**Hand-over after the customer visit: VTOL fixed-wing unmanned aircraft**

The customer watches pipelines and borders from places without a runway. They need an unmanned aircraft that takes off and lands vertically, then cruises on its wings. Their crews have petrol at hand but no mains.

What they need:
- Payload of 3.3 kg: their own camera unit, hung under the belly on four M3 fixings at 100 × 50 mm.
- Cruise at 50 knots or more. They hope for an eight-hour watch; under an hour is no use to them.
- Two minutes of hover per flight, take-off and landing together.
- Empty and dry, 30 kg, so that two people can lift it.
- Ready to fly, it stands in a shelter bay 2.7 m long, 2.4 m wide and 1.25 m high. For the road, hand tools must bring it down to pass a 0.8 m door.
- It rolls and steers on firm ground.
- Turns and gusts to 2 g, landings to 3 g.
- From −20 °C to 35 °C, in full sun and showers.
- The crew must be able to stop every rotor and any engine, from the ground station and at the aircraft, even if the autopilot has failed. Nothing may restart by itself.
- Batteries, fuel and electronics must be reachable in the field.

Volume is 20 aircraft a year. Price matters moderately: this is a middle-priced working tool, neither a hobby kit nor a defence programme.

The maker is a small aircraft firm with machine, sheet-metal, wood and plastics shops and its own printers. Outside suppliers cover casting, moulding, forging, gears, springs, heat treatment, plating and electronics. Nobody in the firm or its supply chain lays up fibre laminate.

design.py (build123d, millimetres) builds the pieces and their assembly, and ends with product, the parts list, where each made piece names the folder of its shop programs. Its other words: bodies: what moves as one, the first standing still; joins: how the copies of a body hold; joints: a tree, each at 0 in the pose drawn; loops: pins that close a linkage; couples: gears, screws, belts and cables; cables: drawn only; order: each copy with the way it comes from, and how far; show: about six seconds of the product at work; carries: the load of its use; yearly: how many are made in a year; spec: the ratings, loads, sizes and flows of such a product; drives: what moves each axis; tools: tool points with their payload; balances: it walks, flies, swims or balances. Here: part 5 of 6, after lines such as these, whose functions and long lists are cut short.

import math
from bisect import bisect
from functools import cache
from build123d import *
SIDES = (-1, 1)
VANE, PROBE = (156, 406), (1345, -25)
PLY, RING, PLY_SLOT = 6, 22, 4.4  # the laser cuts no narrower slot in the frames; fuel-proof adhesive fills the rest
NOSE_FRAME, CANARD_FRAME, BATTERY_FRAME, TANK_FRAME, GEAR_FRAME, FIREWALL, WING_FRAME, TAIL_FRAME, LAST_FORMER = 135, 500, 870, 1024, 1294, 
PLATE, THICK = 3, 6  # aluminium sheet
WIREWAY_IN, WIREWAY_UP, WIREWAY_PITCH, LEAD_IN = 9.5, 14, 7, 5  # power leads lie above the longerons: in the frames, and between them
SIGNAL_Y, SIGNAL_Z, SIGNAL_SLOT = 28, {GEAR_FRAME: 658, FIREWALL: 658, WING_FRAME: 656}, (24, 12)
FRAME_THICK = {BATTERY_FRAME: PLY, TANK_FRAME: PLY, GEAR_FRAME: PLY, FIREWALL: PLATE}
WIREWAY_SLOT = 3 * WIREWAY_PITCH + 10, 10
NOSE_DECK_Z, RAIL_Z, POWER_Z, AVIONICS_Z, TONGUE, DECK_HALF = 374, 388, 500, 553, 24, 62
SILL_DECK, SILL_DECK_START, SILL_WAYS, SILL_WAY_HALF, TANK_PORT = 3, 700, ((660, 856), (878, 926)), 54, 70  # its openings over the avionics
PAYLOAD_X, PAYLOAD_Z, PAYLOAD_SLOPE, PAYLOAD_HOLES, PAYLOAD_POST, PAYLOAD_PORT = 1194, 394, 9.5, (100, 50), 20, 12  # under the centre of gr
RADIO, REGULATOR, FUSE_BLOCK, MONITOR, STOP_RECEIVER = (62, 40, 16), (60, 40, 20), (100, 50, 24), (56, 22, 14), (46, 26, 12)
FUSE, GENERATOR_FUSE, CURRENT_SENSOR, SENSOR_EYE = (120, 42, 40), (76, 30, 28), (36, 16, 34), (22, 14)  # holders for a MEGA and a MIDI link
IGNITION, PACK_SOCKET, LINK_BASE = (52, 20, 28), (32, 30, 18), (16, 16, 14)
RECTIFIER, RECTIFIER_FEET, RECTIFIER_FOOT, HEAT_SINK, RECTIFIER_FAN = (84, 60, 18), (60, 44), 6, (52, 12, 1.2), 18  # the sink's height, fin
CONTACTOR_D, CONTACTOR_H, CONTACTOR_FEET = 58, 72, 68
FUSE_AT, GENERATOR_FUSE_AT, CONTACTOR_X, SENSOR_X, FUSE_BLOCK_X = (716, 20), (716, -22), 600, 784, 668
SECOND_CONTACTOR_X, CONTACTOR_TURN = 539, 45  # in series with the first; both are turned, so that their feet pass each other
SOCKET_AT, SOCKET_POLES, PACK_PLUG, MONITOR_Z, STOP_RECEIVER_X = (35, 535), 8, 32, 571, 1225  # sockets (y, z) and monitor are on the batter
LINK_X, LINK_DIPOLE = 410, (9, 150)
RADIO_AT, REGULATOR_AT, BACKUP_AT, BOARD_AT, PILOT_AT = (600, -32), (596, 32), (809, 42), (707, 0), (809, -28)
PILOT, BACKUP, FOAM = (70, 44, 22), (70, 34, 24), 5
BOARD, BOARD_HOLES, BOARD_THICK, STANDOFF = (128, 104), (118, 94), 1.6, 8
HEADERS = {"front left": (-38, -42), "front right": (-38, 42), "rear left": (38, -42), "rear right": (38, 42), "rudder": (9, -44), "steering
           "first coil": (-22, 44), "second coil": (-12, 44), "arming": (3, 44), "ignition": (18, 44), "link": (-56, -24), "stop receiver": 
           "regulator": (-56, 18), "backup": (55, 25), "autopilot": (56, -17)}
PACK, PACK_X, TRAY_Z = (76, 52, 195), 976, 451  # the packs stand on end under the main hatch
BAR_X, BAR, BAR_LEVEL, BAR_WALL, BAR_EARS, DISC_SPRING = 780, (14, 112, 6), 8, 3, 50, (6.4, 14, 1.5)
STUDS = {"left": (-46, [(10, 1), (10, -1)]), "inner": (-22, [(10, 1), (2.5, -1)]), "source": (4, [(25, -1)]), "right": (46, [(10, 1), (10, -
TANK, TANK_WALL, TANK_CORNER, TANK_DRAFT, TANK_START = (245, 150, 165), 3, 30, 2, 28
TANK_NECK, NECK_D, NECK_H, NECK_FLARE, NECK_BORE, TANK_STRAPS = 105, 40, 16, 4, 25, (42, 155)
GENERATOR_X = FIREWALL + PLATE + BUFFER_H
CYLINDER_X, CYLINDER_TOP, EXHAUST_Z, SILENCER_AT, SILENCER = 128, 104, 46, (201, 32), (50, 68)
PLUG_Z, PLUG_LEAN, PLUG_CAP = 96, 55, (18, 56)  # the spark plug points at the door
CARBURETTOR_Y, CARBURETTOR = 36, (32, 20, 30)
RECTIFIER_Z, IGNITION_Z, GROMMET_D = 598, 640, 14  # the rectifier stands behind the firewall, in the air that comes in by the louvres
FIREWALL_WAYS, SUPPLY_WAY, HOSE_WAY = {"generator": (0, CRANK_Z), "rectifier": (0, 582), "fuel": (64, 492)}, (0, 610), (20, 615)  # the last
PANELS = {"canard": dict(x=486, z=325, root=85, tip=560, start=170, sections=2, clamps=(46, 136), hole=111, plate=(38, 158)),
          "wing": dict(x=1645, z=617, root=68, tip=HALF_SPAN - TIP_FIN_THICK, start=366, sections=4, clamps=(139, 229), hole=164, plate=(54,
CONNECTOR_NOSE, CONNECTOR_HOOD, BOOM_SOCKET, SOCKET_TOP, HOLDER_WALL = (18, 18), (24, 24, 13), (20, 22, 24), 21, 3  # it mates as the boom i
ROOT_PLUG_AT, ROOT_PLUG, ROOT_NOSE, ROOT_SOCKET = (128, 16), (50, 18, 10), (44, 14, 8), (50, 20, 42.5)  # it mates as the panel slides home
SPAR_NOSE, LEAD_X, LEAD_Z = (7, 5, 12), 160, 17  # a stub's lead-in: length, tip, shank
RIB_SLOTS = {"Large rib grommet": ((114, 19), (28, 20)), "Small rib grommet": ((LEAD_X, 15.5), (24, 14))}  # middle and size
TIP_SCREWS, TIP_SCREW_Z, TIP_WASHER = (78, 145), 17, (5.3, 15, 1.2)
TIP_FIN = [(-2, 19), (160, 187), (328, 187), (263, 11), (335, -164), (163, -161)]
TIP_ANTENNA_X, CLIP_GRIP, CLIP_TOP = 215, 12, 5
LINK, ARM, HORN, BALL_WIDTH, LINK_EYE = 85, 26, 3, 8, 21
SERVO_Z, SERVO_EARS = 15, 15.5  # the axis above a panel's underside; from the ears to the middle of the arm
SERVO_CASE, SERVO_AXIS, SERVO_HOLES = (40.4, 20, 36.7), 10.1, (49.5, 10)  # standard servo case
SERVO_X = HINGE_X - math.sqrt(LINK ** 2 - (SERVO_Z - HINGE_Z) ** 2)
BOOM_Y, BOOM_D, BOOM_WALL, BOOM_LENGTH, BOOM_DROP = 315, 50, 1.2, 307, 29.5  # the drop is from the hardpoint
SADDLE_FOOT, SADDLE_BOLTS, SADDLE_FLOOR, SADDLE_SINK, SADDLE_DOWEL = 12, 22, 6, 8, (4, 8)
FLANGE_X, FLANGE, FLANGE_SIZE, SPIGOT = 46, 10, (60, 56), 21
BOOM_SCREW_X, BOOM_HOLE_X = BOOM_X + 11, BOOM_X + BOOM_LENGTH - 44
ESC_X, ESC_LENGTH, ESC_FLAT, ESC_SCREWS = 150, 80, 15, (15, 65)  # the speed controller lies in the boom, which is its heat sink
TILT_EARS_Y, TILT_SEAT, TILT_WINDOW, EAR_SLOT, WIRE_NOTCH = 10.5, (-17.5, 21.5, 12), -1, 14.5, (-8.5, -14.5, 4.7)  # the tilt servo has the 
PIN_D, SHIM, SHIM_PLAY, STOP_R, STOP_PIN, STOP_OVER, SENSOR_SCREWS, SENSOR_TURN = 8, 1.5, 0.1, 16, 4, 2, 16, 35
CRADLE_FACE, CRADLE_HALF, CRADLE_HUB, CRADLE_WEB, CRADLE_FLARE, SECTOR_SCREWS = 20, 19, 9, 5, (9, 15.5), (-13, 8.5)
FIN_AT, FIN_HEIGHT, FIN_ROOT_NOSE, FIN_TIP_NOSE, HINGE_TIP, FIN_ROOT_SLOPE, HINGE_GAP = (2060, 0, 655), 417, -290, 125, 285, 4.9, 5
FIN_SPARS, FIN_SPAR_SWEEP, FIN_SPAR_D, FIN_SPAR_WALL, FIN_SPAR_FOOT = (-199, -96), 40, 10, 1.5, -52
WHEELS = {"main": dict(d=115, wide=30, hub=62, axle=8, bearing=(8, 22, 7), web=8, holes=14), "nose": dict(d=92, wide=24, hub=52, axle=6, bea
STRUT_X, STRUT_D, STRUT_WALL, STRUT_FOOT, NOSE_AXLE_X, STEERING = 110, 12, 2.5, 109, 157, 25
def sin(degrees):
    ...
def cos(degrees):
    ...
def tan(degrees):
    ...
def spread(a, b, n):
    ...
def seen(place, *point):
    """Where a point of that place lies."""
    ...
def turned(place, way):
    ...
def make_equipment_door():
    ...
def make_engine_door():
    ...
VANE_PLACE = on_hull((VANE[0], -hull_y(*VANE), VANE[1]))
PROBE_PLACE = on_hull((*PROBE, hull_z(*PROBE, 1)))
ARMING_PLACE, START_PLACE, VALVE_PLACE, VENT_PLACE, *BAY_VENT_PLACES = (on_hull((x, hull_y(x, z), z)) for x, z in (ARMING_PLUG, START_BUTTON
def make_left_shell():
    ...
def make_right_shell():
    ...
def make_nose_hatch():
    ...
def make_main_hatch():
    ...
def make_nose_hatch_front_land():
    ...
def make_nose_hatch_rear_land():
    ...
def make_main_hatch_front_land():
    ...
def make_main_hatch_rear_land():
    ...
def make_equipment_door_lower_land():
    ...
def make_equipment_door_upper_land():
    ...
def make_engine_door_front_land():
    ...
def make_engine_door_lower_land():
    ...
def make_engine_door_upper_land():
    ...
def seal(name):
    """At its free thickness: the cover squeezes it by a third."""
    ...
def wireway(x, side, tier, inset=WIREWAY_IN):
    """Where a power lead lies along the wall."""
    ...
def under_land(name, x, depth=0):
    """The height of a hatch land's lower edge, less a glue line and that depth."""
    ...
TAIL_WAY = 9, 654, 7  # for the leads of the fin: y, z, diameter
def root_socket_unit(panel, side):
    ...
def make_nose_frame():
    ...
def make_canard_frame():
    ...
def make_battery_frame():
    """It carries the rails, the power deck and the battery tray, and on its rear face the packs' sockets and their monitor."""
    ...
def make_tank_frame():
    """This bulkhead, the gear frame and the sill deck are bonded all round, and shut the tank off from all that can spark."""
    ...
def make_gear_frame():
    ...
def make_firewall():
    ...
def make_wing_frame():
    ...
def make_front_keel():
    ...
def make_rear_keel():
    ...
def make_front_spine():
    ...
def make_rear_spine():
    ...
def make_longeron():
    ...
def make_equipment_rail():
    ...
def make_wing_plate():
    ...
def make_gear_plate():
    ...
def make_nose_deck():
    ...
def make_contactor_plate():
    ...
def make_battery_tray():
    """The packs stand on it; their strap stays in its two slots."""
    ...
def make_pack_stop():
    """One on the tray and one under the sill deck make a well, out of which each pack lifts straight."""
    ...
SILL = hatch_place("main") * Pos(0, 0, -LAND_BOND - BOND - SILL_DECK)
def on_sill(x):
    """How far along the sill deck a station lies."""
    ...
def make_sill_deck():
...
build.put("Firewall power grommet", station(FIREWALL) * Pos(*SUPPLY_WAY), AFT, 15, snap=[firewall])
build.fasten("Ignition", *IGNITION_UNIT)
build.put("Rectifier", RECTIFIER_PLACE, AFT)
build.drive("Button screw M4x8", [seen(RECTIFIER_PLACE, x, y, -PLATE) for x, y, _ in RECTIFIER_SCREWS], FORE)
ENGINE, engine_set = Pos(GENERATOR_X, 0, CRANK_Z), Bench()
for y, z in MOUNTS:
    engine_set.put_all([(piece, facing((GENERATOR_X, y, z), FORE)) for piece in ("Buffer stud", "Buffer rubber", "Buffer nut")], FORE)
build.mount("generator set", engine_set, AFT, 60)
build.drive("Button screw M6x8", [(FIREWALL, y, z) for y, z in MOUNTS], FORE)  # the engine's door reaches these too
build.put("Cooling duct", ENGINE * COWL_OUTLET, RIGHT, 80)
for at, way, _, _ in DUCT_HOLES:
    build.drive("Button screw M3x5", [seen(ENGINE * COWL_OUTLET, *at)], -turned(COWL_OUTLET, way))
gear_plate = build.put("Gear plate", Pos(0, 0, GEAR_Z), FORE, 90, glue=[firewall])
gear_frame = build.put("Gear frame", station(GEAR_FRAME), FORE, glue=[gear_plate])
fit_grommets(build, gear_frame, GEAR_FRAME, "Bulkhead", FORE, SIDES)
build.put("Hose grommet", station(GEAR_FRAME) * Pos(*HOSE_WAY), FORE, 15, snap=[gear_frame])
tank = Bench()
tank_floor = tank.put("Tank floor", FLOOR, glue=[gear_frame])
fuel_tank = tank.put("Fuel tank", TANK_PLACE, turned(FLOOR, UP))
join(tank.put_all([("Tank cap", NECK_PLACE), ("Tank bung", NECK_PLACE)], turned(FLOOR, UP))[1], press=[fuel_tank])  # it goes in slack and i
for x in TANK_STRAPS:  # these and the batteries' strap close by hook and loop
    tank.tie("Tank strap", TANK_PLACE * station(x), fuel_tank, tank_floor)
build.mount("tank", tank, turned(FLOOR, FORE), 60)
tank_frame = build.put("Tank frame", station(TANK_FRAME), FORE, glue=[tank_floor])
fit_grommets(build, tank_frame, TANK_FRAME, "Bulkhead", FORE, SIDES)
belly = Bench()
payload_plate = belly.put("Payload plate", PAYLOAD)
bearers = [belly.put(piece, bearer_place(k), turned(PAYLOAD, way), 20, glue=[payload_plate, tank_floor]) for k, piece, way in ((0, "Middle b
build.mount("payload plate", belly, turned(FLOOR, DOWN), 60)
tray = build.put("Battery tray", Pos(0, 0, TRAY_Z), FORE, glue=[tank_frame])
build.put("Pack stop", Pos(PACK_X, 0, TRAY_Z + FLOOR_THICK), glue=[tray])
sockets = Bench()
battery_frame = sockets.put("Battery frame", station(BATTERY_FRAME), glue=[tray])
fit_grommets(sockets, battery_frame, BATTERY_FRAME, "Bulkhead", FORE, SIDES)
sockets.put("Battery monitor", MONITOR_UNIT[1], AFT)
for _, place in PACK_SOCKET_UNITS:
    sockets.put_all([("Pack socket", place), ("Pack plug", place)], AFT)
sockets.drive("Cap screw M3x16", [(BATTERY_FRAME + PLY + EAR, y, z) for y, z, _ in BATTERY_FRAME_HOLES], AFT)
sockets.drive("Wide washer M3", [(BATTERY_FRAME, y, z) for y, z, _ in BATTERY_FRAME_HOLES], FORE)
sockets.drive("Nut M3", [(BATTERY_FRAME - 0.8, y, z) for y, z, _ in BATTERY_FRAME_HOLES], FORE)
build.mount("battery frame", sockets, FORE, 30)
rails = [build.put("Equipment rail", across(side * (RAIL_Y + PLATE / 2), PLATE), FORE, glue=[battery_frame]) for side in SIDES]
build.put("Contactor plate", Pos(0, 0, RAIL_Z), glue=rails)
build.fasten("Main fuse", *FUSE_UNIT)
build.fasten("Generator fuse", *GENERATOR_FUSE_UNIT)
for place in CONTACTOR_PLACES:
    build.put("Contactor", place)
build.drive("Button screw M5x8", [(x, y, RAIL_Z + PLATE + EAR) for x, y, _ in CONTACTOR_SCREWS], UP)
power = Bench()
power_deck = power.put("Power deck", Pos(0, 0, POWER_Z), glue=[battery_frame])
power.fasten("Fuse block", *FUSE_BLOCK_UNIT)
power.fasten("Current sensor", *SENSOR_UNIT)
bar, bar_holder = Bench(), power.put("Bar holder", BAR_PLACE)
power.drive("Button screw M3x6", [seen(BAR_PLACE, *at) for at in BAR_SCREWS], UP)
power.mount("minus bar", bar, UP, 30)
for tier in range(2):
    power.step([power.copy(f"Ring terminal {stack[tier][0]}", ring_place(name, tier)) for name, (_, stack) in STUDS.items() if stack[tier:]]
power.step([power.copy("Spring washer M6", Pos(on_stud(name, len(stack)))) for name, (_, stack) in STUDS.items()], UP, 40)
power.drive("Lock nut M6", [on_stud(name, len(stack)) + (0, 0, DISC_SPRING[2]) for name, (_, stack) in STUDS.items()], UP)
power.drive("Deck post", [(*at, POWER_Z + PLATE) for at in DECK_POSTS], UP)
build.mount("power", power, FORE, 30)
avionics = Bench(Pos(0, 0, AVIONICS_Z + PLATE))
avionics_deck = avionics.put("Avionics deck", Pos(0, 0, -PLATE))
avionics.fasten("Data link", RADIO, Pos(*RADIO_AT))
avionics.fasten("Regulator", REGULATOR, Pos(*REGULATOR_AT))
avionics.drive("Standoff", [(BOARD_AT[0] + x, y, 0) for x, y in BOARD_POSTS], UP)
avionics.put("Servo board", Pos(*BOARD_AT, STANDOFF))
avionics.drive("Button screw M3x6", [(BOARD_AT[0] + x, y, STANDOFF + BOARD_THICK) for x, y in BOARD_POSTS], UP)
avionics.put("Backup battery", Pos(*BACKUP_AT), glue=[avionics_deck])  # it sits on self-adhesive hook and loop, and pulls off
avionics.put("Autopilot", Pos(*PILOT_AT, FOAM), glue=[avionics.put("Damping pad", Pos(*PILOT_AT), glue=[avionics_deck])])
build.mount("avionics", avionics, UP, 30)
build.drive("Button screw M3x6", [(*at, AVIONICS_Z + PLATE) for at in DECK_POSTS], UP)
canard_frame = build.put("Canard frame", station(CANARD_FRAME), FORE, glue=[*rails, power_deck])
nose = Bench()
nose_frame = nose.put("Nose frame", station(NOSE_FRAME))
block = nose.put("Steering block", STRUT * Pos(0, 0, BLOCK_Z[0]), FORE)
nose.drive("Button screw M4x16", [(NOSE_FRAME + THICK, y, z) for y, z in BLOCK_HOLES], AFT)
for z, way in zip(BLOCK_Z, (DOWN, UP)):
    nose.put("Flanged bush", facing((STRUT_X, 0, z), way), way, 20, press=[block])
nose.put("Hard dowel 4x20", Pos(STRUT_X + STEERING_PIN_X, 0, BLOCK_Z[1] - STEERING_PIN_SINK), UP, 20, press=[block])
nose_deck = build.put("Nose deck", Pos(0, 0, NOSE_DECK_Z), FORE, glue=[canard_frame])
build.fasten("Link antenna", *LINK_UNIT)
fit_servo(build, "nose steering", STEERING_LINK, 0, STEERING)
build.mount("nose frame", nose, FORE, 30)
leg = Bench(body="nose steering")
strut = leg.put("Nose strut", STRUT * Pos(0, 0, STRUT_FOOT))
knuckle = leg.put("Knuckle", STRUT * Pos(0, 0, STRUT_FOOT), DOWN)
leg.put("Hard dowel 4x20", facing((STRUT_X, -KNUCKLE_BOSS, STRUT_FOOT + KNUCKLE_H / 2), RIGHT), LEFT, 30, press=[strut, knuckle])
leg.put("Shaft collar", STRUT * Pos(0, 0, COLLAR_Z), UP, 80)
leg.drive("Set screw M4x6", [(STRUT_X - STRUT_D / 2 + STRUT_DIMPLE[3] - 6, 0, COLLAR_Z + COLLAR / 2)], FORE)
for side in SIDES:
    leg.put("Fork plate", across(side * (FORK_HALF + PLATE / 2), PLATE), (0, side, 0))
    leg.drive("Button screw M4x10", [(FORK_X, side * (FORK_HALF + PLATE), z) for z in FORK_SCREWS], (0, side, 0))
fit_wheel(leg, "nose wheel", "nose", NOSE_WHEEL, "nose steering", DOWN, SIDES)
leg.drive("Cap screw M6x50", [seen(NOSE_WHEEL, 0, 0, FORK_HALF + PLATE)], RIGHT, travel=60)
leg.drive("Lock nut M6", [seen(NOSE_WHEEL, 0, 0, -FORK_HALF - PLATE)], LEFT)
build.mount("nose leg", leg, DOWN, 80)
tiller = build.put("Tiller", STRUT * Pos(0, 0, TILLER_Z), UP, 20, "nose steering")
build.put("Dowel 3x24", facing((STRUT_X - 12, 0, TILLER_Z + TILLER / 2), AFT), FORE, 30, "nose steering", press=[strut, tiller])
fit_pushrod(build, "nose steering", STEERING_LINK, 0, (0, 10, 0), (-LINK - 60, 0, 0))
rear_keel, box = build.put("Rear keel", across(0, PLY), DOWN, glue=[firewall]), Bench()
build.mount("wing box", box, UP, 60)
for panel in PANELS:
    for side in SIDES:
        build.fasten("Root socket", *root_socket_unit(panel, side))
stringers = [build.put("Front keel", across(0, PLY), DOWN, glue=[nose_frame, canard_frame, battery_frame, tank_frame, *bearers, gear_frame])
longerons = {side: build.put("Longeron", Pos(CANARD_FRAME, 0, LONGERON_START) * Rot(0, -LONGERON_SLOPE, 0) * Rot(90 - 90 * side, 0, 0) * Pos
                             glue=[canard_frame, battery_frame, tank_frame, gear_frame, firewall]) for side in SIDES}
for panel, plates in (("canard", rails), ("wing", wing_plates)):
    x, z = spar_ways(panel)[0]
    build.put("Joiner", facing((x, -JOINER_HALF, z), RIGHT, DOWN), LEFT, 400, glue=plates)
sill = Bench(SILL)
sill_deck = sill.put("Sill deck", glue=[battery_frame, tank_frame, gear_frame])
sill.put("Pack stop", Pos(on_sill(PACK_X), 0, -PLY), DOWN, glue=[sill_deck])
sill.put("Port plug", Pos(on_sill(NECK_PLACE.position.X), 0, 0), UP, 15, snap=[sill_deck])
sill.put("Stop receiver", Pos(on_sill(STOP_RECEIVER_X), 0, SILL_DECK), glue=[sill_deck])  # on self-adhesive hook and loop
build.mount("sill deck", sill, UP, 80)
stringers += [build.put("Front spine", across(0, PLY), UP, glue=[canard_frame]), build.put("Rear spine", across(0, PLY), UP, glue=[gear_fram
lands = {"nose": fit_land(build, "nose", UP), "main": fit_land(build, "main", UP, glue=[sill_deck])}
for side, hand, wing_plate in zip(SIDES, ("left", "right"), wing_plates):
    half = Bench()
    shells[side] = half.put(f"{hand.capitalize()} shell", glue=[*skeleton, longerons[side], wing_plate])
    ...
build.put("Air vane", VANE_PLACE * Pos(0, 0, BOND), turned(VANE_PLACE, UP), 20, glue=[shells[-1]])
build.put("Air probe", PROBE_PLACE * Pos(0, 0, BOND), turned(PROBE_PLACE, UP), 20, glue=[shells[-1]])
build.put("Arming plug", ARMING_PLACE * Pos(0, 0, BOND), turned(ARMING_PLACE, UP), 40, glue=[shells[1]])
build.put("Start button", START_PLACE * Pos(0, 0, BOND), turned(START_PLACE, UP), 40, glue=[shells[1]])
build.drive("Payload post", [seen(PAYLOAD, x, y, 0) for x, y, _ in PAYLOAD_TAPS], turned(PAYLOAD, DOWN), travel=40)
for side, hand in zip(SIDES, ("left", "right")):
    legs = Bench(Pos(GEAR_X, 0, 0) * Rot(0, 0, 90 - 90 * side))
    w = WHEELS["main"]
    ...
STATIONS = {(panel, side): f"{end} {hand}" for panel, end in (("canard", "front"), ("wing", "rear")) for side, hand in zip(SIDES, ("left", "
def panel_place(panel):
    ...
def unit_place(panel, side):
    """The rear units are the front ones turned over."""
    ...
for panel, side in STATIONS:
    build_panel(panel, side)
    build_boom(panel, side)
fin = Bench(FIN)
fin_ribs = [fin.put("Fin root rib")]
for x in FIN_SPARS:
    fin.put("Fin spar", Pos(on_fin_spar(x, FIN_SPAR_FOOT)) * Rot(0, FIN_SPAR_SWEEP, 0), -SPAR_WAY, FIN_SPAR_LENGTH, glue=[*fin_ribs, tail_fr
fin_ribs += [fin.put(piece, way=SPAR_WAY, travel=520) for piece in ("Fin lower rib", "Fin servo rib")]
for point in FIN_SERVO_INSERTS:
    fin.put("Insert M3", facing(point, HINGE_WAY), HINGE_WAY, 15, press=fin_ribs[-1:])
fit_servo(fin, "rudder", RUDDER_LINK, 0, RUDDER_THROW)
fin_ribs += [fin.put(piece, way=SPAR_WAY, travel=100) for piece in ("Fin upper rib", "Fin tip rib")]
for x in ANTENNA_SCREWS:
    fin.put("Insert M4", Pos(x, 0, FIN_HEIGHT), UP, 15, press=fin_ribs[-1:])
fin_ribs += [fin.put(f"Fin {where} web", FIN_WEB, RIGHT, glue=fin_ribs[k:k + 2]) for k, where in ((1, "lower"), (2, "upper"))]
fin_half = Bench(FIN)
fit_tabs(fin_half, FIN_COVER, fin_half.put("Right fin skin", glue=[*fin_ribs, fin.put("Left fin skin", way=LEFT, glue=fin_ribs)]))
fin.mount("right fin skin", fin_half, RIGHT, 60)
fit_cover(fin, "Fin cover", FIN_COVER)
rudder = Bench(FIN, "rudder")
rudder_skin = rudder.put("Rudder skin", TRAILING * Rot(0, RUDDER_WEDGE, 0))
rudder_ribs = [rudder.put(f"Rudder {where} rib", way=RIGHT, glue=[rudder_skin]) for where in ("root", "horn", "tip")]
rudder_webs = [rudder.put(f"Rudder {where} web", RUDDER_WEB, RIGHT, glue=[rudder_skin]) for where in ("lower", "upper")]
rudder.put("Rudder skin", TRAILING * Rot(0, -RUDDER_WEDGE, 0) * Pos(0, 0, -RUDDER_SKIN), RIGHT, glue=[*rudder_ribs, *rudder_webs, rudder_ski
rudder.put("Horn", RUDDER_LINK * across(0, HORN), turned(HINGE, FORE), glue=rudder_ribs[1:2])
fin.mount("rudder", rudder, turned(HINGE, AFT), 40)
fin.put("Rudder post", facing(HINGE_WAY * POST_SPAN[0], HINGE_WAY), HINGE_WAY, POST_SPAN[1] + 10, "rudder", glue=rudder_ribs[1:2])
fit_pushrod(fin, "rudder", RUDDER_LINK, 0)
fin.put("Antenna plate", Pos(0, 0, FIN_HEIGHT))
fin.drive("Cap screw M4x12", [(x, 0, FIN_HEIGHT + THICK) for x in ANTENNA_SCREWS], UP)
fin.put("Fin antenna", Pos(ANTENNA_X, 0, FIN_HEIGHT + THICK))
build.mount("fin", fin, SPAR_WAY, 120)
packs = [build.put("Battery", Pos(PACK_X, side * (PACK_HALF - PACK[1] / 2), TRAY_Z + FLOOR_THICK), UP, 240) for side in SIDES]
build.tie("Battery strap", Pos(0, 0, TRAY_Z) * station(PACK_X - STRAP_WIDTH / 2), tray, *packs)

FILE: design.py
# ---------------------------------------------------------------- cables
# 52 V rail: two 7-cell 10 Ah packs in series, each on a plug (25 mm2), pass the current sensor and the main fuse (400 A); the rectifier (10 mm2) has a fuse of its own (80 A).
#   Both meet at the first of two contactors in series. Behind the second the fuse block has 125 A for each speed controller (10 mm2) and 30 A for the regulator (2.5 mm2). The current returns by the minus bar.
#   Each controller lies in its boom and is fed through its panel's root plug and the boom's connector; its motor's three cores of 6 mm2 plug into it. Power leads have PTFE insulation.
#   Grey and white cables are sheathed, and hold both poles and the signals.
#   Hover at 42 kg takes 215 A, and full thrust 400 A for seconds. The generator gives 3.5 kW, so the packs last for 3 minutes of hover; cruise at 60 knots takes 2.7 kW.
#   The rectifier holds 57.4 V (4.1 V a cell). The battery monitor balances all 14 cells, reads both thermistors and the current sensor,
#   and has the rectifier keep the charge under 10 A, and off above 45 C. On the ground each pack is unplugged, lifted out and charged by itself.
#   The rectifier loses 105 W at most, and feeds its own fan; its sink (0.3 K/W) stays under 75 C on a 38 C day.
# 7.4 V servo rail: regulator (40 A); 25 A with all ten servos at their rated load. Each servo has its own fuse, its own pair of contacts (9 A) and its own pair of cores.
#   The backup battery (6.6 V, 7.2 V at most) lies under the regulator's voltage, so its diodes stay shut until the regulator fails. It has its own fuse, and is plugged in before flight.
#   One harness to each panel's root socket carries supplies, pulses and the CAN bus on to tilt servo, angle sensor, speed controller, surface servo and tip antenna.
#   The small poles of a boom's connector: 1 the tilt servo's supply, 2 its return, 3 its pulse, 4 CAN high, 5 CAN low, 6 spare.
#   Ignition (2 A) and data link (2 A) each have a fuse of their own on this rail, so a short in the engine bay stops the engine and nothing else.
# 7.4 V control rail: from regulator and backup battery through diodes and fuses of its own, 1 A, to the autopilot alone.
# 5 V rail: from the autopilot to fin antenna, air vane and, through the rectifier's data port, the air probe.
#   The rectifier starts the engine and governs it by the carburettor's throttle servo. The ignition takes its timing from a pickup at the crankshaft.
# Stop: two channels on the servo board hold one contactor each, through two latched plugs and two leads; the ignition runs only while both coils do.
#   One takes the servo rail and the data link's run output, the other the backup battery and that of the stop receiver. Each has its own fuse and its own loop in the arming plug.
#   A channel conducts only while its run output is driven high, so a dead radio or a pulled lead opens it, and the autopilot, which only reads both, has no part in it.
#   The ground station's stop key drops both outputs, and pulling the arming plug opens both channels. That parts packs and generator from all rotors and stops the engine.
#   Each coil's own voltage latches its channel, so nothing comes back until the start button is pressed. No axis has a brake.
#   In 1.3 hours the second coil and the stop receiver take 0.7 Ah of the backup battery's 2.1.

cables = []


def lead(d, finish, *corners, then=()):
    """A cable through these corners, each rounded to a little over three diameters."""
    points = [Vector(*corner) for corner in corners]
    ways = [(b - a).normalized() for a, b in zip(points, points[1:])]
    through = [(points[0], ways[0])]
    for corner, before, after in zip(points[1:], ways, ways[1:]):
        reach = max(3.25 * d * tan(before.get_angle(after) / 2), d)
        through += [(corner - before * reach, before), (corner + after * reach, after)]
    through.append((points[-1], ways[-1]))
    kept = [spot for spot, last in zip(through, [None, *through]) if not last or (spot[0] - last[0]).dot(spot[1]) > 1]
    cables.append({"d": d, "finish": finish + " rubber", "through": [[body, list(point), list(way)] for body, point, way in [*(("airframe", *spot) for spot in kept), *then]]})


def header(name, z=AVIONICS_Z + PLATE + STANDOFF + BOARD_THICK):
    return BOARD_AT[0] + HEADERS[name][0], HEADERS[name][1], z


def from_header(name, z):
    return header(name), header(name, z)


def from_pilot(x, y, z):
    return [(PILOT_AT[0] + x, PILOT_AT[1] + y, up) for up in (AVIONICS_Z + PLATE + FOAM + PILOT[2], z)]


def terminal(name, tier, x):
    """A lead's end in its ring terminal, and its first straight, as far as x."""
    end = seen(ring_place(name, tier), *ring_end(STUDS[name][1][tier][0]))
    return [tuple(end), (x, end.Y, end.Z)]


def along_sill(y):
    """The way of a signal lead past the packs, tied down on the sill deck."""
    return [(x, y, under_land("main", x) + 3) for x in (BATTERY_FRAME - 8, 1130)]


def overhead(lane, y, last=FIREWALL):
    """And on through the frames at y."""
    return [*along_sill(lane), (GEAR_FRAME - 24, y, SIGNAL_Z[GEAR_FRAME]), *[(FIREWALL + 30, y, SIGNAL_Z[FIREWALL])] * (last == FIREWALL)]


def through_frame(x, side, tier, before=14, behind=14):
    _, y, z = wireway(x + FRAME_THICK[x] / 2, side, tier)
    return [(x - before, y, z), (x + FRAME_THICK[x] + behind, y, z)]


def past_tank(side, tier, before):
    """A power lead from so far ahead of the battery frame to behind the gear frame; between the frames it is tied to the longeron."""
    return [*through_frame(BATTERY_FRAME, side, tier, before), *through_frame(TANK_FRAME, side, tier), *[wireway(x, side, tier, LEAD_IN) for x in (1100, 1190, 1250)],
            *through_frame(GEAR_FRAME, side, tier)]


def at_socket(panel, side, x, y, z):
    """From the middle of a root socket's foot."""
    return root_socket_unit(panel, side)[1].position + (x, side * y, z)


# Packs, fuses and contactor
FUSE_TOP, GENERATOR_FUSE_TOP, CONTACTOR_TOP = (RAIL_Z + PLATE + high for high in (FUSE[2], GENERATOR_FUSE[2], CONTACTOR_H))
PACK_LEADS, POLE_X, POLE_Z = (PACK_X - PACK[0] / 2, TRAY_Z + PACK[2] - 10), BATTERY_FRAME + PLY + PACK_SOCKET[2] / 2, SOCKET_AT[1] - PACK_SOCKET[1] / 2
BLOCK_FRONT, BLOCK_LEVEL, UNDER_DECK = FUSE_BLOCK_X - FUSE_BLOCK[1] / 2, POWER_Z + PLATE + FUSE_BLOCK[2] / 2, POWER_Z - SENSOR_EYE[0]
INNER_POLE, OUTER_POLE, MONITOR_FOOT = SOCKET_AT[0] - SOCKET_POLES, SOCKET_AT[0] + SOCKET_POLES, BATTERY_FRAME + PLY
for side in SIDES:
    for way, colour in zip(SIDES, ("black", "red")):
        y = side * SOCKET_AT[0] + way * SOCKET_POLES
        lead(8, colour, *[(x, y, PACK_LEADS[1]) for x in (PACK_LEADS[0], POLE_X)], (POLE_X, y, POLE_Z + PACK_SOCKET[1] + PACK_PLUG))
    lead(4, "white", *[(x, side * 6, PACK_LEADS[1]) for x in (PACK_LEADS[0], 912)], *[(x, side * 6, MONITOR_Z + 18) for x in (912, MONITOR_FOOT + MONITOR[2])])
lead(8, "red", *[(POLE_X, -INNER_POLE, z) for z in (POLE_Z, 490)], *[(POLE_X, INNER_POLE, z) for z in (490, POLE_Z)])
lead(8, "red", *[(POLE_X, OUTER_POLE, z) for z in (POLE_Z, UNDER_DECK)], (820, FUSE_AT[1], UNDER_DECK), *[(748, FUSE_AT[1], z) for z in (UNDER_DECK, FUSE_TOP)])
lead(8, "black", *[(POLE_X, -OUTER_POLE, z) for z in (POLE_Z, UNDER_DECK)], (722, -OUTER_POLE, UNDER_DECK), *terminal("source", 0, 722)[::-1])
lead(8, "red", *[(672, FUSE_AT[1], z) for z in (FUSE_TOP, 491)], *[(CONTACTOR_X + 13, 8, z) for z in (491, CONTACTOR_TOP)])
lead(8, "red", *[(CONTACTOR_X - 13, 15, z) for z in (CONTACTOR_TOP, 491)], *[(SECOND_CONTACTOR_X - 13, 15, z) for z in (491, CONTACTOR_TOP)])
lead(8, "red", *[(SECOND_CONTACTOR_X + 13, 4, z) for z in (CONTACTOR_TOP, BLOCK_LEVEL)], (BLOCK_FRONT, 4, BLOCK_LEVEL))
lead(2.5, "white", *[(x, 32, 492) for x in (SENSOR_X + CURRENT_SENSOR[1] / 2, 853)], *[(x, 3, MONITOR_Z) for x in (853, MONITOR_FOOT)])
lead(2.5, "white", *[(x, -3, MONITOR_Z) for x in (MONITOR_FOOT, 864)], *[(x, -14, MONITOR_Z) for x in (854, PILOT_AT[0] + PILOT[0] / 2)])
# Generator and regulator. The rectifier's leads leave it forward, through the firewall
RECTIFIER_FACE = FIREWALL + PLATE + RECTIFIER_FOOT
to_rectifier = lambda x, y, z=SUPPLY_WAY[1]: [(x, y, z), (RECTIFIER_FACE, y, z)]
for tier, colour, start in ((0, "red", [*[(740, GENERATOR_FUSE_AT[1], z) for z in (GENERATOR_FUSE_TOP, 450)], (790, 55, 455), (800, 84, 498)]), (1, "black", terminal("right", 0, 826))):
    way_aft = past_tank(1, tier, 34)
    lead(6, colour, *start, *way_aft, (1352 - 7 * tier, 74, way_aft[-1][2]), *to_rectifier(1352 - 7 * tier, 10 - 6.5 * tier))
lead(6, "red", *[(692, GENERATOR_FUSE_AT[1], z) for z in (GENERATOR_FUSE_TOP, 450)], (CONTACTOR_X + CONTACTOR_D / 2 * cos(20), -CONTACTOR_D / 2 * sin(20), 450))
lead(8, "black", (GENERATOR_X, *FIREWALL_WAYS["generator"]), (1345, *FIREWALL_WAYS["generator"]), *to_rectifier(1345, *FIREWALL_WAYS["rectifier"]))
for x, colour, start in ((618, "red", [(BLOCK_FRONT, 18, 520), (622, 16, 520), (618, 0, 540)]), (608, "black", [*terminal("inner", 1, 745), (700, -10, 540), (608, 0, 540)])):
    lead(3, colour, *start, (x, 0, 566), (x, REGULATOR_AT[1] - REGULATOR[1] / 2, 566))
# To the root sockets. The four leads for the wing lie along the left wall, away from the engine's door
for side, hand in zip(SIDES, ("left", "right")):
    lead(6, "red", (BLOCK_FRONT, side * 40, BLOCK_LEVEL), (611, side * 48, BLOCK_LEVEL), at_socket("canard", side, -3, 13, ROOT_SOCKET[1] / 2))
    start = terminal(hand, 1, 738)
    lead(6, "black", *start, (705, side * 72, start[0][2]), (626, side * 72, start[0][2]), *[at_socket("canard", side, 12, 13, z) for z in (60, ROOT_SOCKET[1] / 2)])
BLOCK_END = lambda x, y: [(FUSE_BLOCK_X + x, -FUSE_BLOCK[0] / 2, 512), (FUSE_BLOCK_X + x, y, 512)]
for tier, (side, colour, start, before) in enumerate([(1, "red", BLOCK_END(14, -78), 90), (1, "black", terminal("left", 0, 822), 48),
                                                      (-1, "black", terminal("inner", 0, 836), 34), (-1, "red", BLOCK_END(-14, -86), 70)]):
    z, end = 578 + WIREWAY_PITCH * tier, at_socket("wing", side, -15 * (tier % 2), 10, -ROOT_SOCKET[1] / 2)
    lead(6, colour, *start, *past_tank(-1, tier, before), *through_frame(FIREWALL, -1, tier), (1500, -69, z - 10), (1620, -57, z), (1658, -abs(end.Y), z),
         *[(1708, -end.Y, z), (1708, end.Y, z)] * (side > 0), (end.X, end.Y, z), end)

for (panel, side), name in STATIONS.items():
    p, wing = PANELS[panel], panel == "wing"
    inner = lambda x, y, z: seen(panel_place(panel), x, side * y, z)
    boom = lambda *point: seen(unit_place(panel, side), *point)
    way = lambda *direction: turned(unit_place(panel, side), Vector(*direction).normalized())
    from_plug = lambda x, z=0: [inner(ROOT_PLUG_AT[0] + x, spar_start(panel) + ROOT_PLUG[2] + y, ROOT_PLUG_AT[1] + z) for y in (0, 20)]
    to_connector = lambda x: [inner(p["hole"] + x, y, 15.5) for y in (250, BOOM_Y - CONNECTOR_HOOD[1] / 2)]
    notch, up, rear, socket_face, servo_end = WIRE_NOTCH[:2], -1 if wing else 1, ESC_X + ESC_LENGTH, BOOM_HOLE_X - BOOM_SOCKET[2] / 2, FLANGE_X + SERVO_SEAT_DEPTH
    for k, colour in zip(SIDES, ("red", "black")):
        lead(6, colour, *from_plug(3.2 * k - 15 * up), *to_connector(3.2 * k))
        lead(6, colour, *[boom(x, 5 * k, 4 * up) for x in (socket_face, rear)])
    lead(4, "grey", *from_plug(-4 * up), *to_connector(7.9 * up))
    lead(4, "grey", *[boom(x, 0, (ESC_FLAT + 2.3) * up) for x in (socket_face, ESC_X - 10)], boom(100, -5, 4), boom(servo_end, -5, 4))
    lead(2, "white", *[boom(x, -12, 0) for x in (servo_end, ESC_X)])
    lead(8, "black", boom(ESC_X, notch[0], -6), boom(110, *notch), boom(FLANGE_X - 1, *notch))
    for y in spread(notch[0] - 3.6, notch[0] + 3.6, 3):  # out of their sleeve, the three cores hang in a loop 120 long, of which full tilt takes up 100
        lead(3.5, "black", boom(FLANGE_X - 1, y, notch[1]), boom(31, y, notch[1]), boom(38, y, -60), boom(5, y, -60), boom(-10, y, -41),
             then=[(name + " tilt", boom(-CRADLE_FACE, y, -MOTOR_EXIT), way(-1, 0, 1.2))])
    lead(2, "grey", boom(36, 8, -10), boom(36, 8, -30), boom(28, 41, -30), boom(4, 41, -30), boom(4, 41, -10.3))
    end = horn_y(panel) - side * 38
    lead(4, "grey", *from_plug(14 * up), *([inner(120, 250, 20), inner(122, 380, 23), inner(LEAD_X, 510, SERVO_Z)] if wing else [inner(LEAD_X, 250, SERVO_Z)]),
         inner(LEAD_X, end, SERVO_Z), inner(SERVO_X + SERVO_AXIS, end, SERVO_Z))
    if wing:
        y, top = p["tip"] - THICK - 4, TIP_FIN[1][1] + CLIP_TOP
        lead(2.5, "black", *from_plug(-19), inner(114, 250, 22), inner(116, 390, 25), inner(LEAD_X, 520, 19.5), inner(LEAD_X, y, 19.5), inner(LEAD_X, y, 48),
             inner(TIP_ANTENNA_X - 18, y + 7, top - 30), inner(TIP_ANTENNA_X - 18, y + 7, top))
        lead(5, "grey", *from_header(name, 620), *overhead(side * 65.5, side * 31), (1640, side * 29, 655), (1700, side * 30, 656), *[at_socket(panel, side, 0, 9, z) for z in (28, ROOT_SOCKET[1] / 2)])
    else:
        lead(5, "grey", *from_header(name, 588), (header(name)[0] - 8, side * 69, 580), (640, side * 76, 545), (597, side * 76, 500), *[at_socket(panel, side, -17, 13, z) for z in (60, ROOT_SOCKET[1] / 2)])

IGNITION_FACE = FIREWALL + PLATE + IGNITION[2]
FIN_WAY = lambda x, z: seen(FIN, *on_fin_spar(x, z))
TO_TAIL = lambda side: [(x, side * TAIL_WAY[0], TAIL_WAY[1]) for x in (WING_FRAME - 30, 1740)]
lead(4, "grey", *from_header("rudder", 626), *overhead(-60.5, -26), *TO_TAIL(-1), (1830, -14, 647), (1872, -14, 647), FIN_WAY(sum(FIN_SPARS) / 2, -14), FIN_WAY(sum(FIN_SPARS) / 2, 115),
     seen(FIN * RUDDER_LINK, -LINK - 12, SERVO_TOP - SERVO_CASE[2] - SERVO_EARS, 0))
lead(3, "black", *from_pilot(10, 0, 622), *overhead(-57, -21.5), *TO_TAIL(1), (1765, 6, 630), (1755, 0, 575), FIN_WAY(FIN_SPARS[0], -92), FIN_WAY(FIN_SPARS[0], FIN_HEIGHT + PLATE + 10))
lead(4, "grey", *from_header("steering", 586), (552, -37, 585), (524, -37, 525), (480, -30, 522), (300, -20, 470), (255, 0, 384), (STRUT_X + LINK - SERVO_AXIS + SERVO_CASE[0], 0, 384))
lead(2.5, "white", seen(VANE_PLACE, 0, 0, -4), seen(VANE_PLACE, 0, 0, -18), (190, -22, 428), (300, -26, 474), (480, -35, 526), (520, -41, 529), (556, -42, 586), (600, -28, 606), *from_pilot(-26, -8, 606)[::-1])
for name, y, x, end in (("first coil", -1.5, 576, CONTACTOR_X - 20), ("second coil", 1.5, 566, SECOND_CONTACTOR_X + 19)):
    lead(2.5, "white", *from_header(name, 588), (640, y, 588), (576, y, 588), (x, y - 8, 480), (end, y - 14, CONTACTOR_TOP))
lead(4, "grey", *from_header("arming", 618), *overhead(70.5, 36, GEAR_FRAME), (1318, 36, SIGNAL_Z[GEAR_FRAME]), *[seen(ARMING_PLACE, 0, 0, z) for z in (-34, -14)])
lead(2, "grey", *[seen(START_PLACE, 0, 0, z) for z in (-12, -21)], *[seen(ARMING_PLACE, x, 0, -10) for x in (18, 7.95)])
lead(2.5, "grey", *from_header("ignition", 630), *overhead(61, 26.5, GEAR_FRAME), (1420, 26.5, SIGNAL_Z[FIREWALL]), *[(x, 18, IGNITION_Z) for x in (1420, IGNITION_FACE)])

lead(2.5, "white", *from_header("stop receiver", 616), (800, -50, 616), (835, -50, 622), *along_sill(-70), *[seen(SILL, on_sill(STOP_RECEIVER_X) - x, -6, SILL_DECK + 6) for x in (40, STOP_RECEIVER[0] / 2)])
lead(6, "grey", (610, REGULATOR_AT[1], AVIONICS_Z + PLATE + REGULATOR[2]), (610, REGULATOR_AT[1], 598), *from_header("regulator", 598)[::-1])
lead(5, "grey", (805, BACKUP_AT[1], AVIONICS_Z + PLATE + BACKUP[2]), (805, BACKUP_AT[1], 600), *from_header("backup", 600)[::-1])
lead(6, "grey", *from_header("autopilot", 612), *from_pilot(0, 6, 612)[::-1])
RADIO_TOP = AVIONICS_Z + PLATE + RADIO[2]
lead(3, "white", (605, RADIO_AT[1], RADIO_TOP), (605, RADIO_AT[1], 597), *from_pilot(-31, -4, 597)[::-1])
lead(2.5, "white", (622, -24, RADIO_TOP), (622, -24, 586), *from_header("link", 586)[::-1])
lead(3, "black", (LINK_X + LINK_BASE[1] / 2, 0, 385), (445, 0, 385), (490, -22, 450), (522, -34, 470), (540, -46, 564), (RADIO_AT[0] - RADIO[0] / 2, -46, 564))
lead(3, "white", *from_pilot(20, 12, 622), *overhead(57.7, 23, GEAR_FRAME), (1322, 23, SIGNAL_Z[GEAR_FRAME]), *to_rectifier(1335, -3))
lead(2.5, "white", seen(PROBE_PLACE, 0, 0, -7), seen(PROBE_PLACE, 0, 0, -16), (PROBE[0], -14, 645), *to_rectifier(PROBE[0], -8))
# The engine's throttle servo, crank pickup and spark plug
FUEL_WAY, SPARK = FIREWALL_WAYS["fuel"], seen(ENGINE, CYLINDER_X - PLUG_CAP[0] / 2, 0, PLUG_Z) + PLUG_WAY * (PLUG_CAP[1] - 7)
lead(3, "grey", *[(RECTIFIER_FACE + 5, y, 585) for y in (RECTIFIER[0] / 2, 66)], (1392, 66, 525), (1535, 63, 514), seen(ENGINE, CYLINDER_X + 22, CARBURETTOR_Y + CARBURETTOR[1], 0))
lead(2.5, "white", *[seen(ENGINE, sum(CRANK_NOSE[:2]) / 2, y, 0) for y in (-CRANK_NOSE[2] / 2, -60)], (1466, -56, 600), (1445, -50, IGNITION_Z), *[(x, -18, IGNITION_Z) for x in (1425, IGNITION_FACE)])
lead(5, "black", (IGNITION_FACE, 6, IGNITION_Z), (1440, 6, IGNITION_Z), (1485, SPARK.Y, SPARK.Z), SPARK)
# Fuel: the tank is filled through the valve in the flank and vents overboard, so its cap stays shut. The carburettor draws from the tank's floor through two hoses, one inside up to the cap and one on from the cap's nipple.
lead(5, "yellow", seen(NECK_PLACE, 0, 0, -14), seen(TANK_PLACE, TANK_NECK, 0, 90), seen(TANK_PLACE, 45, 0, 30), seen(TANK_PLACE, 45, 0, TANK_WALL))
VENT_END, VALVE_END = (seen(place, *(barb(place, 0)[0] + barb(place, 0)[1] * barb(place, 0)[3])) for place in (VENT_PLACE, VALVE_PLACE))
lead(4, "yellow", *[seen(NECK_PLACE, *on_cap(90, r)) for r in (25, 79)], (VENT_END.X, 79, 500), VENT_END + (0, 0, 12), VENT_END)
lead(5, "yellow", *[seen(NECK_PLACE, *on_cap(45, r)) for r in (25, 60)], VALVE_END + (0, -4, 28), VALVE_END)
lead(5, "yellow", *[seen(NECK_PLACE, *on_cap(0, r)) for r in (25, 50)], *[(x, *HOSE_WAY) for x in (GEAR_FRAME - 30, 1322)], (1322, HOSE_WAY[0], 520),
     *[(x, *FUEL_WAY) for x in (1335, 1400)], (1485, 59, 484), (1520, 46, 476), seen(ENGINE, CYLINDER_X + 6, CARBURETTOR_Y + CARBURETTOR[1] / 2, -CARBURETTOR[2] / 2))


if __name__ == "__main__":
    def copies(piece, shape):
        return [place * shape for place in places[piece]]

    assembly = Compound(children=[
        *copies("Left shell", make_left_shell()),  # Left shell
        *copies("Right shell", make_right_shell()),  # Right shell
        *copies("Nose hatch", make_nose_hatch()),  # Nose hatch
        *copies("Main hatch", make_main_hatch()),  # Main hatch
        *copies("Left wing top", make_left_wing_top()),  # Left wing top
        *copies("Right wing top", make_right_wing_top()),  # Right wing top
        *copies("Left wing bottom", make_left_wing_bottom()),  # Left wing bottom
        *copies("Right wing bottom", make_right_wing_bottom()),  # Right wing bottom
        *copies("Left canard top", make_left_canard_top()),  # Left canard top
        *copies("Right canard top", make_right_canard_top()),  # Right canard top
        *copies("Left canard bottom", make_left_canard_bottom()),  # Left canard bottom
        *copies("Right canard bottom", make_right_canard_bottom()),  # Right canard bottom
        *copies("Left fin skin", make_left_fin_skin()),  # Left fin skin
        *copies("Right fin skin", make_right_fin_skin()),  # Right fin skin
        *copies("Rudder skin", make_rudder_skin()),  # Rudder skin
        *copies("Servo cover", make_servo_cover()),  # Servo cover
        *copies("Hinge web", make_hinge_web()),  # Hinge web
        *copies("Rudder lower web", make_rudder_lower_web()),  # Rudder lower web
        *copies("Rudder upper web", make_rudder_upper_web()),  # Rudder upper web
        *copies("Fin lower web", make_fin_lower_web()),  # Fin lower web
        *copies("Fin upper web", make_fin_upper_web()),  # Fin upper web
        *copies("Sill deck", make_sill_deck()),  # Sill deck
        *copies("Canard frame", make_canard_frame()),  # Canard frame
        *copies("Battery frame", make_battery_frame()),  # Battery frame
        *copies("Tank frame", make_tank_frame()),  # Tank frame
        *copies("Gear frame", make_gear_frame()),  # Gear frame
        *copies("Wing frame", make_wing_frame()),  # Wing frame
        *copies("Front keel", make_front_keel()),  # Front keel
        *copies("Rear keel", make_rear_keel()),  # Rear keel
        *copies("Front spine", make_front_spine()),  # Front spine
        *copies("Rear spine", make_rear_spine()),  # Rear spine
        *copies("Longeron", make_longeron()),  # Longeron
        *copies("Tank floor", make_tank_floor()),  # Tank floor
        *copies("Middle bearer", make_middle_bearer()),  # Middle bearer
        *copies("Rear bearer", make_rear_bearer()),  # Rear bearer
        *copies("Root rib", make_root_rib()),  # Root rib
        *copies("Rib", make_rib()),  # Rib
        *copies("Fin root rib", make_fin_root_rib()),  # Fin root rib
        *copies("Canard tip", make_canard_tip()),  # Canard tip
        *copies("Hinge rib", make_hinge_rib()),  # Hinge rib
        *copies("Hinge bracket", make_hinge_bracket()),  # Hinge bracket
        *copies("Tip fin", make_tip_fin()),  # Tip fin
        *copies("Control section", make_control_section()),  # Control section
        *copies("Equipment door", make_equipment_door()),  # Equipment door
        *copies("Engine door", make_engine_door()),  # Engine door
        *copies("Nose hatch front land", make_nose_hatch_front_land()),  # Nose hatch front land
        *copies("Nose hatch rear land", make_nose_hatch_rear_land()),  # Nose hatch rear land
        *copies("Main hatch front land", make_main_hatch_front_land()),  # Main hatch front land
        *copies("Main hatch rear land", make_main_hatch_rear_land()),  # Main hatch rear land
        *copies("Equipment door lower land", make_equipment_door_lower_land()),  # Equipment door lower land
        *copies("Equipment door upper land", make_equipment_door_upper_land()),  # Equipment door upper land
        *copies("Engine door front land", make_engine_door_front_land()),  # Engine door front land
        *copies("Engine door lower land", make_engine_door_lower_land()),  # Engine door lower land
        *copies("Engine door upper land", make_engine_door_upper_land()),  # Engine door upper land
        *copies("Socket holder", make_socket_holder()),  # Socket holder
        *copies("Cooling duct", make_cooling_duct()),  # Cooling duct
        *copies("Bar holder", make_bar_holder()),  # Bar holder
        *copies("Tail frame", make_tail_frame()),  # Tail frame
        *copies("Antenna clip", make_antenna_clip()),  # Antenna clip
        *copies("Spar nose", make_spar_nose()),  # Spar nose
        *copies("Fin lower rib", make_fin_lower_rib()),  # Fin lower rib
        *copies("Fin upper rib", make_fin_upper_rib()),  # Fin upper rib
        *copies("Rudder root rib", make_rudder_root_rib()),  # Rudder root rib
        *copies("Rudder horn rib", make_rudder_horn_rib()),  # Rudder horn rib
        *copies("Rudder tip rib", make_rudder_tip_rib()),  # Rudder tip rib
        *copies("Fuel tank", make_fuel_tank()),  # Fuel tank
        *copies("Nose frame", make_nose_frame()),  # Nose frame
        *copies("Firewall", make_firewall()),  # Firewall
        *copies("Equipment rail", make_equipment_rail()),  # Equipment rail
        *copies("Wing plate", make_wing_plate()),  # Wing plate
        *copies("Payload plate", make_payload_plate()),  # Payload plate
        *copies("Nose deck", make_nose_deck()),  # Nose deck
        *copies("Pack stop", make_pack_stop()),  # Pack stop
        *copies("Battery tray", make_battery_tray()),  # Battery tray
        *copies("Contactor plate", make_contactor_plate()),  # Contactor plate
        *copies("Power deck", make_power_deck()),  # Power deck
        *copies("Avionics deck", make_avionics_deck()),  # Avionics deck
        *copies("Boom rib", make_boom_rib()),  # Boom rib
        *copies("Canard boom rib", make_canard_boom_rib()),  # Canard boom rib
        *copies("Servo rib", make_servo_rib()),  # Servo rib
        *copies("Fin servo rib", make_fin_servo_rib()),  # Fin servo rib
        *copies("Cover tab", make_cover_tab()),  # Cover tab
        *copies("Wing tip rib", make_wing_tip_rib()),  # Wing tip rib
        *copies("Fin tip rib", make_fin_tip_rib()),  # Fin tip rib
        *copies("Canard hardpoint", make_canard_hardpoint()),  # Canard hardpoint
        *copies("Wing hardpoint", make_wing_hardpoint()),  # Wing hardpoint
        *copies("Horn", make_horn()),  # Horn
        *copies("Antenna plate", make_antenna_plate()),  # Antenna plate
        *copies("Fork plate", make_fork_plate()),  # Fork plate
        *copies("Wing spar", make_wing_spar()),  # Wing spar
        *copies("Canard spar", make_canard_spar()),  # Canard spar
        *copies("Joiner", make_joiner()),  # Joiner
        *copies("Wing rear spar", make_wing_rear_spar()),  # Wing rear spar
        *copies("Canard rear spar", make_canard_rear_spar()),  # Canard rear spar
        *copies("Elevon tube", make_elevon_tube()),  # Elevon tube
        *copies("Elevator tube", make_elevator_tube()),  # Elevator tube
        *copies("Boom", make_boom()),  # Boom
        *copies("Boom saddle", make_boom_saddle()),  # Boom saddle
        *copies("Boom clamp", make_boom_clamp()),  # Boom clamp
        *copies("Boom plug", make_boom_plug()),  # Boom plug
        *copies("Plain cheek", make_plain_cheek()),  # Plain cheek
        *copies("Stop cheek", make_stop_cheek()),  # Stop cheek
        *copies("Cradle", make_cradle()),  # Cradle
        *copies("Servo post", make_servo_post()),  # Servo post
        *copies("Main hub", make_main_hub()),  # Main hub
        *copies("Nose hub", make_nose_hub()),  # Nose hub
        *copies("Knuckle", make_knuckle()),  # Knuckle
        *copies("Steering block", make_steering_block()),  # Steering block
        *copies("Tiller", make_tiller()),  # Tiller
        *copies("Main leg", make_main_leg()),  # Main leg
        *copies("Propeller adapter", make_propeller_adapter()),  # Propeller adapter
        *copies("Gear plate", make_gear_plate()),  # Gear plate
        *copies("Fin spar", make_fin_spar()),  # Fin spar
        *copies("Sector gear", make_sector_gear()),  # Sector gear
        *copies("Pinion", make_pinion()),  # Pinion
        *copies("Nose strut", make_nose_strut()),  # Nose strut
        *copies("Pivot pin", make_pivot_pin()),  # Pivot pin
        *copies("Rudder post", make_rudder_post()),  # Rudder post
        *copies("Bus bar", make_bus_bar()),  # Bus bar
        *copies("Servo board", make_servo_board()),  # Servo board
        *copies("Fin cover", make_servo_cover()),  # Fin cover
        *copies("Motor base", make_motor_base()),  # Motor base
        *copies("Motor windings", make_motor_windings()),  # Motor windings
        *copies("Motor bell", make_motor_bell()),  # Motor bell
        *copies("Right-hand propeller", make_right_hand_propeller()),  # Right-hand propeller
        *copies("Left-hand propeller", make_left_hand_propeller()),  # Left-hand propeller
        *copies("Tilt servo case", make_servo_case()),  # Tilt servo case
        *copies("Tilt servo output", make_tilt_servo_output()),  # Tilt servo output
        *copies("Angle sensor", make_angle_sensor()),  # Angle sensor
        *copies("Servo case", make_servo_case()),  # Servo case
        *copies("Servo arm", make_servo_arm()),  # Servo arm
        *copies("Ball link", make_link_body()),  # Ball link
        *copies("Link ball", make_link_ball()),  # Link ball
        *copies("Shim", ring(8.05, 14, SHIM - SHIM_PLAY)),  # Shim
        *copies("Hard dowel 4x20", dowel(4, 20)),  # Hard dowel 4x20
        *copies("Wide washer M3", ring(3.2, 9, 0.8)),  # Wide washer M3
        *copies("Wide washer M5", ring(*TIP_WASHER)),  # Wide washer M5
        *copies("Spring washer M6", ring(*DISC_SPRING)),  # Spring washer M6
        *copies("Main sleeve", ring(8.2, 12, WHEELS["main"]["web"])),  # Main sleeve
        *copies("Nose sleeve", ring(6.2, 10, WHEELS["nose"]["web"])),  # Nose sleeve
        *copies("Main tyre", tyre(WHEELS["main"])),  # Main tyre
        *copies("Nose tyre", tyre(WHEELS["nose"])),  # Nose tyre
        *copies("Flanged bush", make_flanged_bush()),  # Flanged bush
        *copies("Shaft collar", make_shaft_collar()),  # Shaft collar
        *copies("Boom cap", make_boom_cap()),  # Boom cap
        *copies("Generator", make_generator()),  # Generator
        *copies("Engine", make_engine()),  # Engine
        *copies("Carburettor", make_carburettor()),  # Carburettor
        *copies("Silencer", make_silencer()),  # Silencer
        *copies("Engine cowl", make_engine_cowl()),  # Engine cowl
        *copies("Buffer stud", make_buffer_stud()),  # Buffer stud
        *copies("Buffer rubber", make_buffer_rubber()),  # Buffer rubber
        *copies("Buffer nut", make_buffer_nut()),  # Buffer nut
        *copies("Rectifier", make_rectifier()),  # Rectifier
        *copies("Ignition", unit(IGNITION)),  # Ignition
        *copies("Tank cap", make_tank_cap()),  # Tank cap
        *copies("Tank bung", make_tank_bung()),  # Tank bung
        *copies("Vent nipple", flush_elbow(VENT_PLACE, 6, 4)),  # Vent nipple
        *copies("Fuel valve", flush_elbow(VALVE_PLACE, 12, 5)),  # Fuel valve
        *copies("Tank strap", make_tank_strap()),  # Tank strap
        *copies("Battery strap", make_battery_strap()),  # Battery strap
        *copies("Battery", brick(PACK, 1)),  # Battery
        *copies("Backup battery", brick(BACKUP)),  # Backup battery
        *copies("Main fuse", unit(FUSE)),  # Main fuse
        *copies("Generator fuse", unit(GENERATOR_FUSE)),  # Generator fuse
        *copies("Current sensor", make_current_sensor()),  # Current sensor
        *copies("Contactor", make_contactor()),  # Contactor
        *copies("Fuse block", unit(FUSE_BLOCK)),  # Fuse block
        *copies("Battery monitor", unit(MONITOR)),  # Battery monitor
        *copies("Pack socket", unit(PACK_SOCKET)),  # Pack socket
        *copies("Pack plug", make_pack_plug()),  # Pack plug
        *copies("Speed controller", make_speed_controller()),  # Speed controller
        *copies("Regulator", unit(REGULATOR, 4)),  # Regulator
        *copies("Data link", unit(RADIO)),  # Data link
        *copies("Stop receiver", brick(STOP_RECEIVER)),  # Stop receiver
        *copies("Link antenna", make_link_antenna()),  # Link antenna
        *copies("Autopilot", brick(PILOT)),  # Autopilot
        *copies("Damping pad", brick((*PILOT[:2], FOAM), 1)),  # Damping pad
        *copies("Standoff", standoff(STANDOFF)),  # Standoff
        *copies("Deck post", standoff(DECK_POST)),  # Deck post
        *copies("Payload post", standoff(PAYLOAD_POST)),  # Payload post
        *copies("Ring terminal 2.5", ring_terminal(2.5)),  # Ring terminal 2.5
        *copies("Ring terminal 10", ring_terminal(10)),  # Ring terminal 10
        *copies("Ring terminal 25", ring_terminal(25)),  # Ring terminal 25
        *copies("Arming plug", make_arming_plug()),  # Arming plug
        *copies("Start button", make_start_button()),  # Start button
        *copies("Port plug", make_port_plug()),  # Port plug
        *copies("Nose hatch seal", seal("nose")),  # Nose hatch seal
        *copies("Main hatch seal", seal("main")),  # Main hatch seal
        *copies("Equipment door seal", seal("equipment")),  # Equipment door seal
        *copies("Hose grommet", grommet(GROMMET_D, GROMMET_D, PLY)),  # Hose grommet
        *copies("Grommet", grommet(GROMMET_D, GROMMET_D)),  # Grommet
        *copies("Large rib grommet", grommet(*RIB_SLOTS["Large rib grommet"][1])),  # Large rib grommet
        *copies("Small rib grommet", grommet(*RIB_SLOTS["Small rib grommet"][1])),  # Small rib grommet
        *copies("Firewall signal grommet", grommet(*SIGNAL_SLOT)),  # Firewall signal grommet
        *copies("Firewall power grommet", grommet(*WIREWAY_SLOT)),  # Firewall power grommet
        *copies("Bulkhead signal grommet", grommet(*SIGNAL_SLOT, PLY)),  # Bulkhead signal grommet
        *copies("Bulkhead power grommet", grommet(*WIREWAY_SLOT, PLY)),  # Bulkhead power grommet
        *copies("Root plug", make_root_plug()),  # Root plug
        *copies("Root socket", make_root_socket()),  # Root socket
        *copies("Boom connector", make_boom_connector()),  # Boom connector

        *copies("Boom socket", make_boom_socket()),  # Boom socket
        *copies("Fin antenna", puck(70, 15, 7)),  # Fin antenna
        *copies("Tip antenna", puck(44, 17)),  # Tip antenna
        *copies("Air vane", make_vane()),  # Air vane
        *copies("Air probe", make_probe()),  # Air probe
        *copies("Cap screw M3x12", cap_screw(3, 12)),  # Cap screw M3x12
        *copies("Cap screw M3x16", cap_screw(3, 16)),  # Cap screw M3x16
        *copies("Cap screw M4x10", cap_screw(4, 10)),  # Cap screw M4x10
        *copies("Cap screw M4x12", cap_screw(4, 12)),  # Cap screw M4x12
        *copies("Cap screw M4x40", cap_screw(4, 40)),  # Cap screw M4x40
        *copies("Cap screw M6x16", cap_screw(6, 16)),  # Cap screw M6x16
        *copies("Cap screw M6x50", cap_screw(6, 50)),  # Cap screw M6x50
        *copies("Cap screw M8x50", cap_screw(8, 50)),  # Cap screw M8x50
        *copies("Button screw M3x5", button_screw(3, 5)),  # Button screw M3x5
        *copies("Button screw M3x6", button_screw(3, 6)),  # Button screw M3x6
        *copies("Button screw M3x8", button_screw(3, 8)),  # Button screw M3x8
        *copies("Button screw M4x8", button_screw(4, 8)),  # Button screw M4x8
        *copies("Button screw M4x10", button_screw(4, 10)),  # Button screw M4x10
        *copies("Button screw M4x16", button_screw(4, 16)),  # Button screw M4x16
        *copies("Button screw M5x8", button_screw(5, 8)),  # Button screw M5x8
        *copies("Button screw M5x12", button_screw(5, 12)),  # Button screw M5x12
        *copies("Button screw M5x30", button_screw(5, 30)),  # Button screw M5x30
        *copies("Button screw M6x8", button_screw(6, 8)),  # Button screw M6x8
        *copies("Button screw M6x20", button_screw(6, 20)),  # Button screw M6x20
        *copies("Flanged screw M3x8", flanged_screw(3, 8)),  # Flanged screw M3x8
        *copies("Flanged screw M4x8", flanged_screw(4, 8)),  # Flanged screw M4x8
        *copies("Dowel 3x10", dowel(3, 10)),  # Dowel 3x10
        *copies("Dowel 3x24", dowel(3, 24)),  # Dowel 3x24
        *copies("Dowel 4x8", dowel(*SADDLE_DOWEL)),  # Dowel 4x8
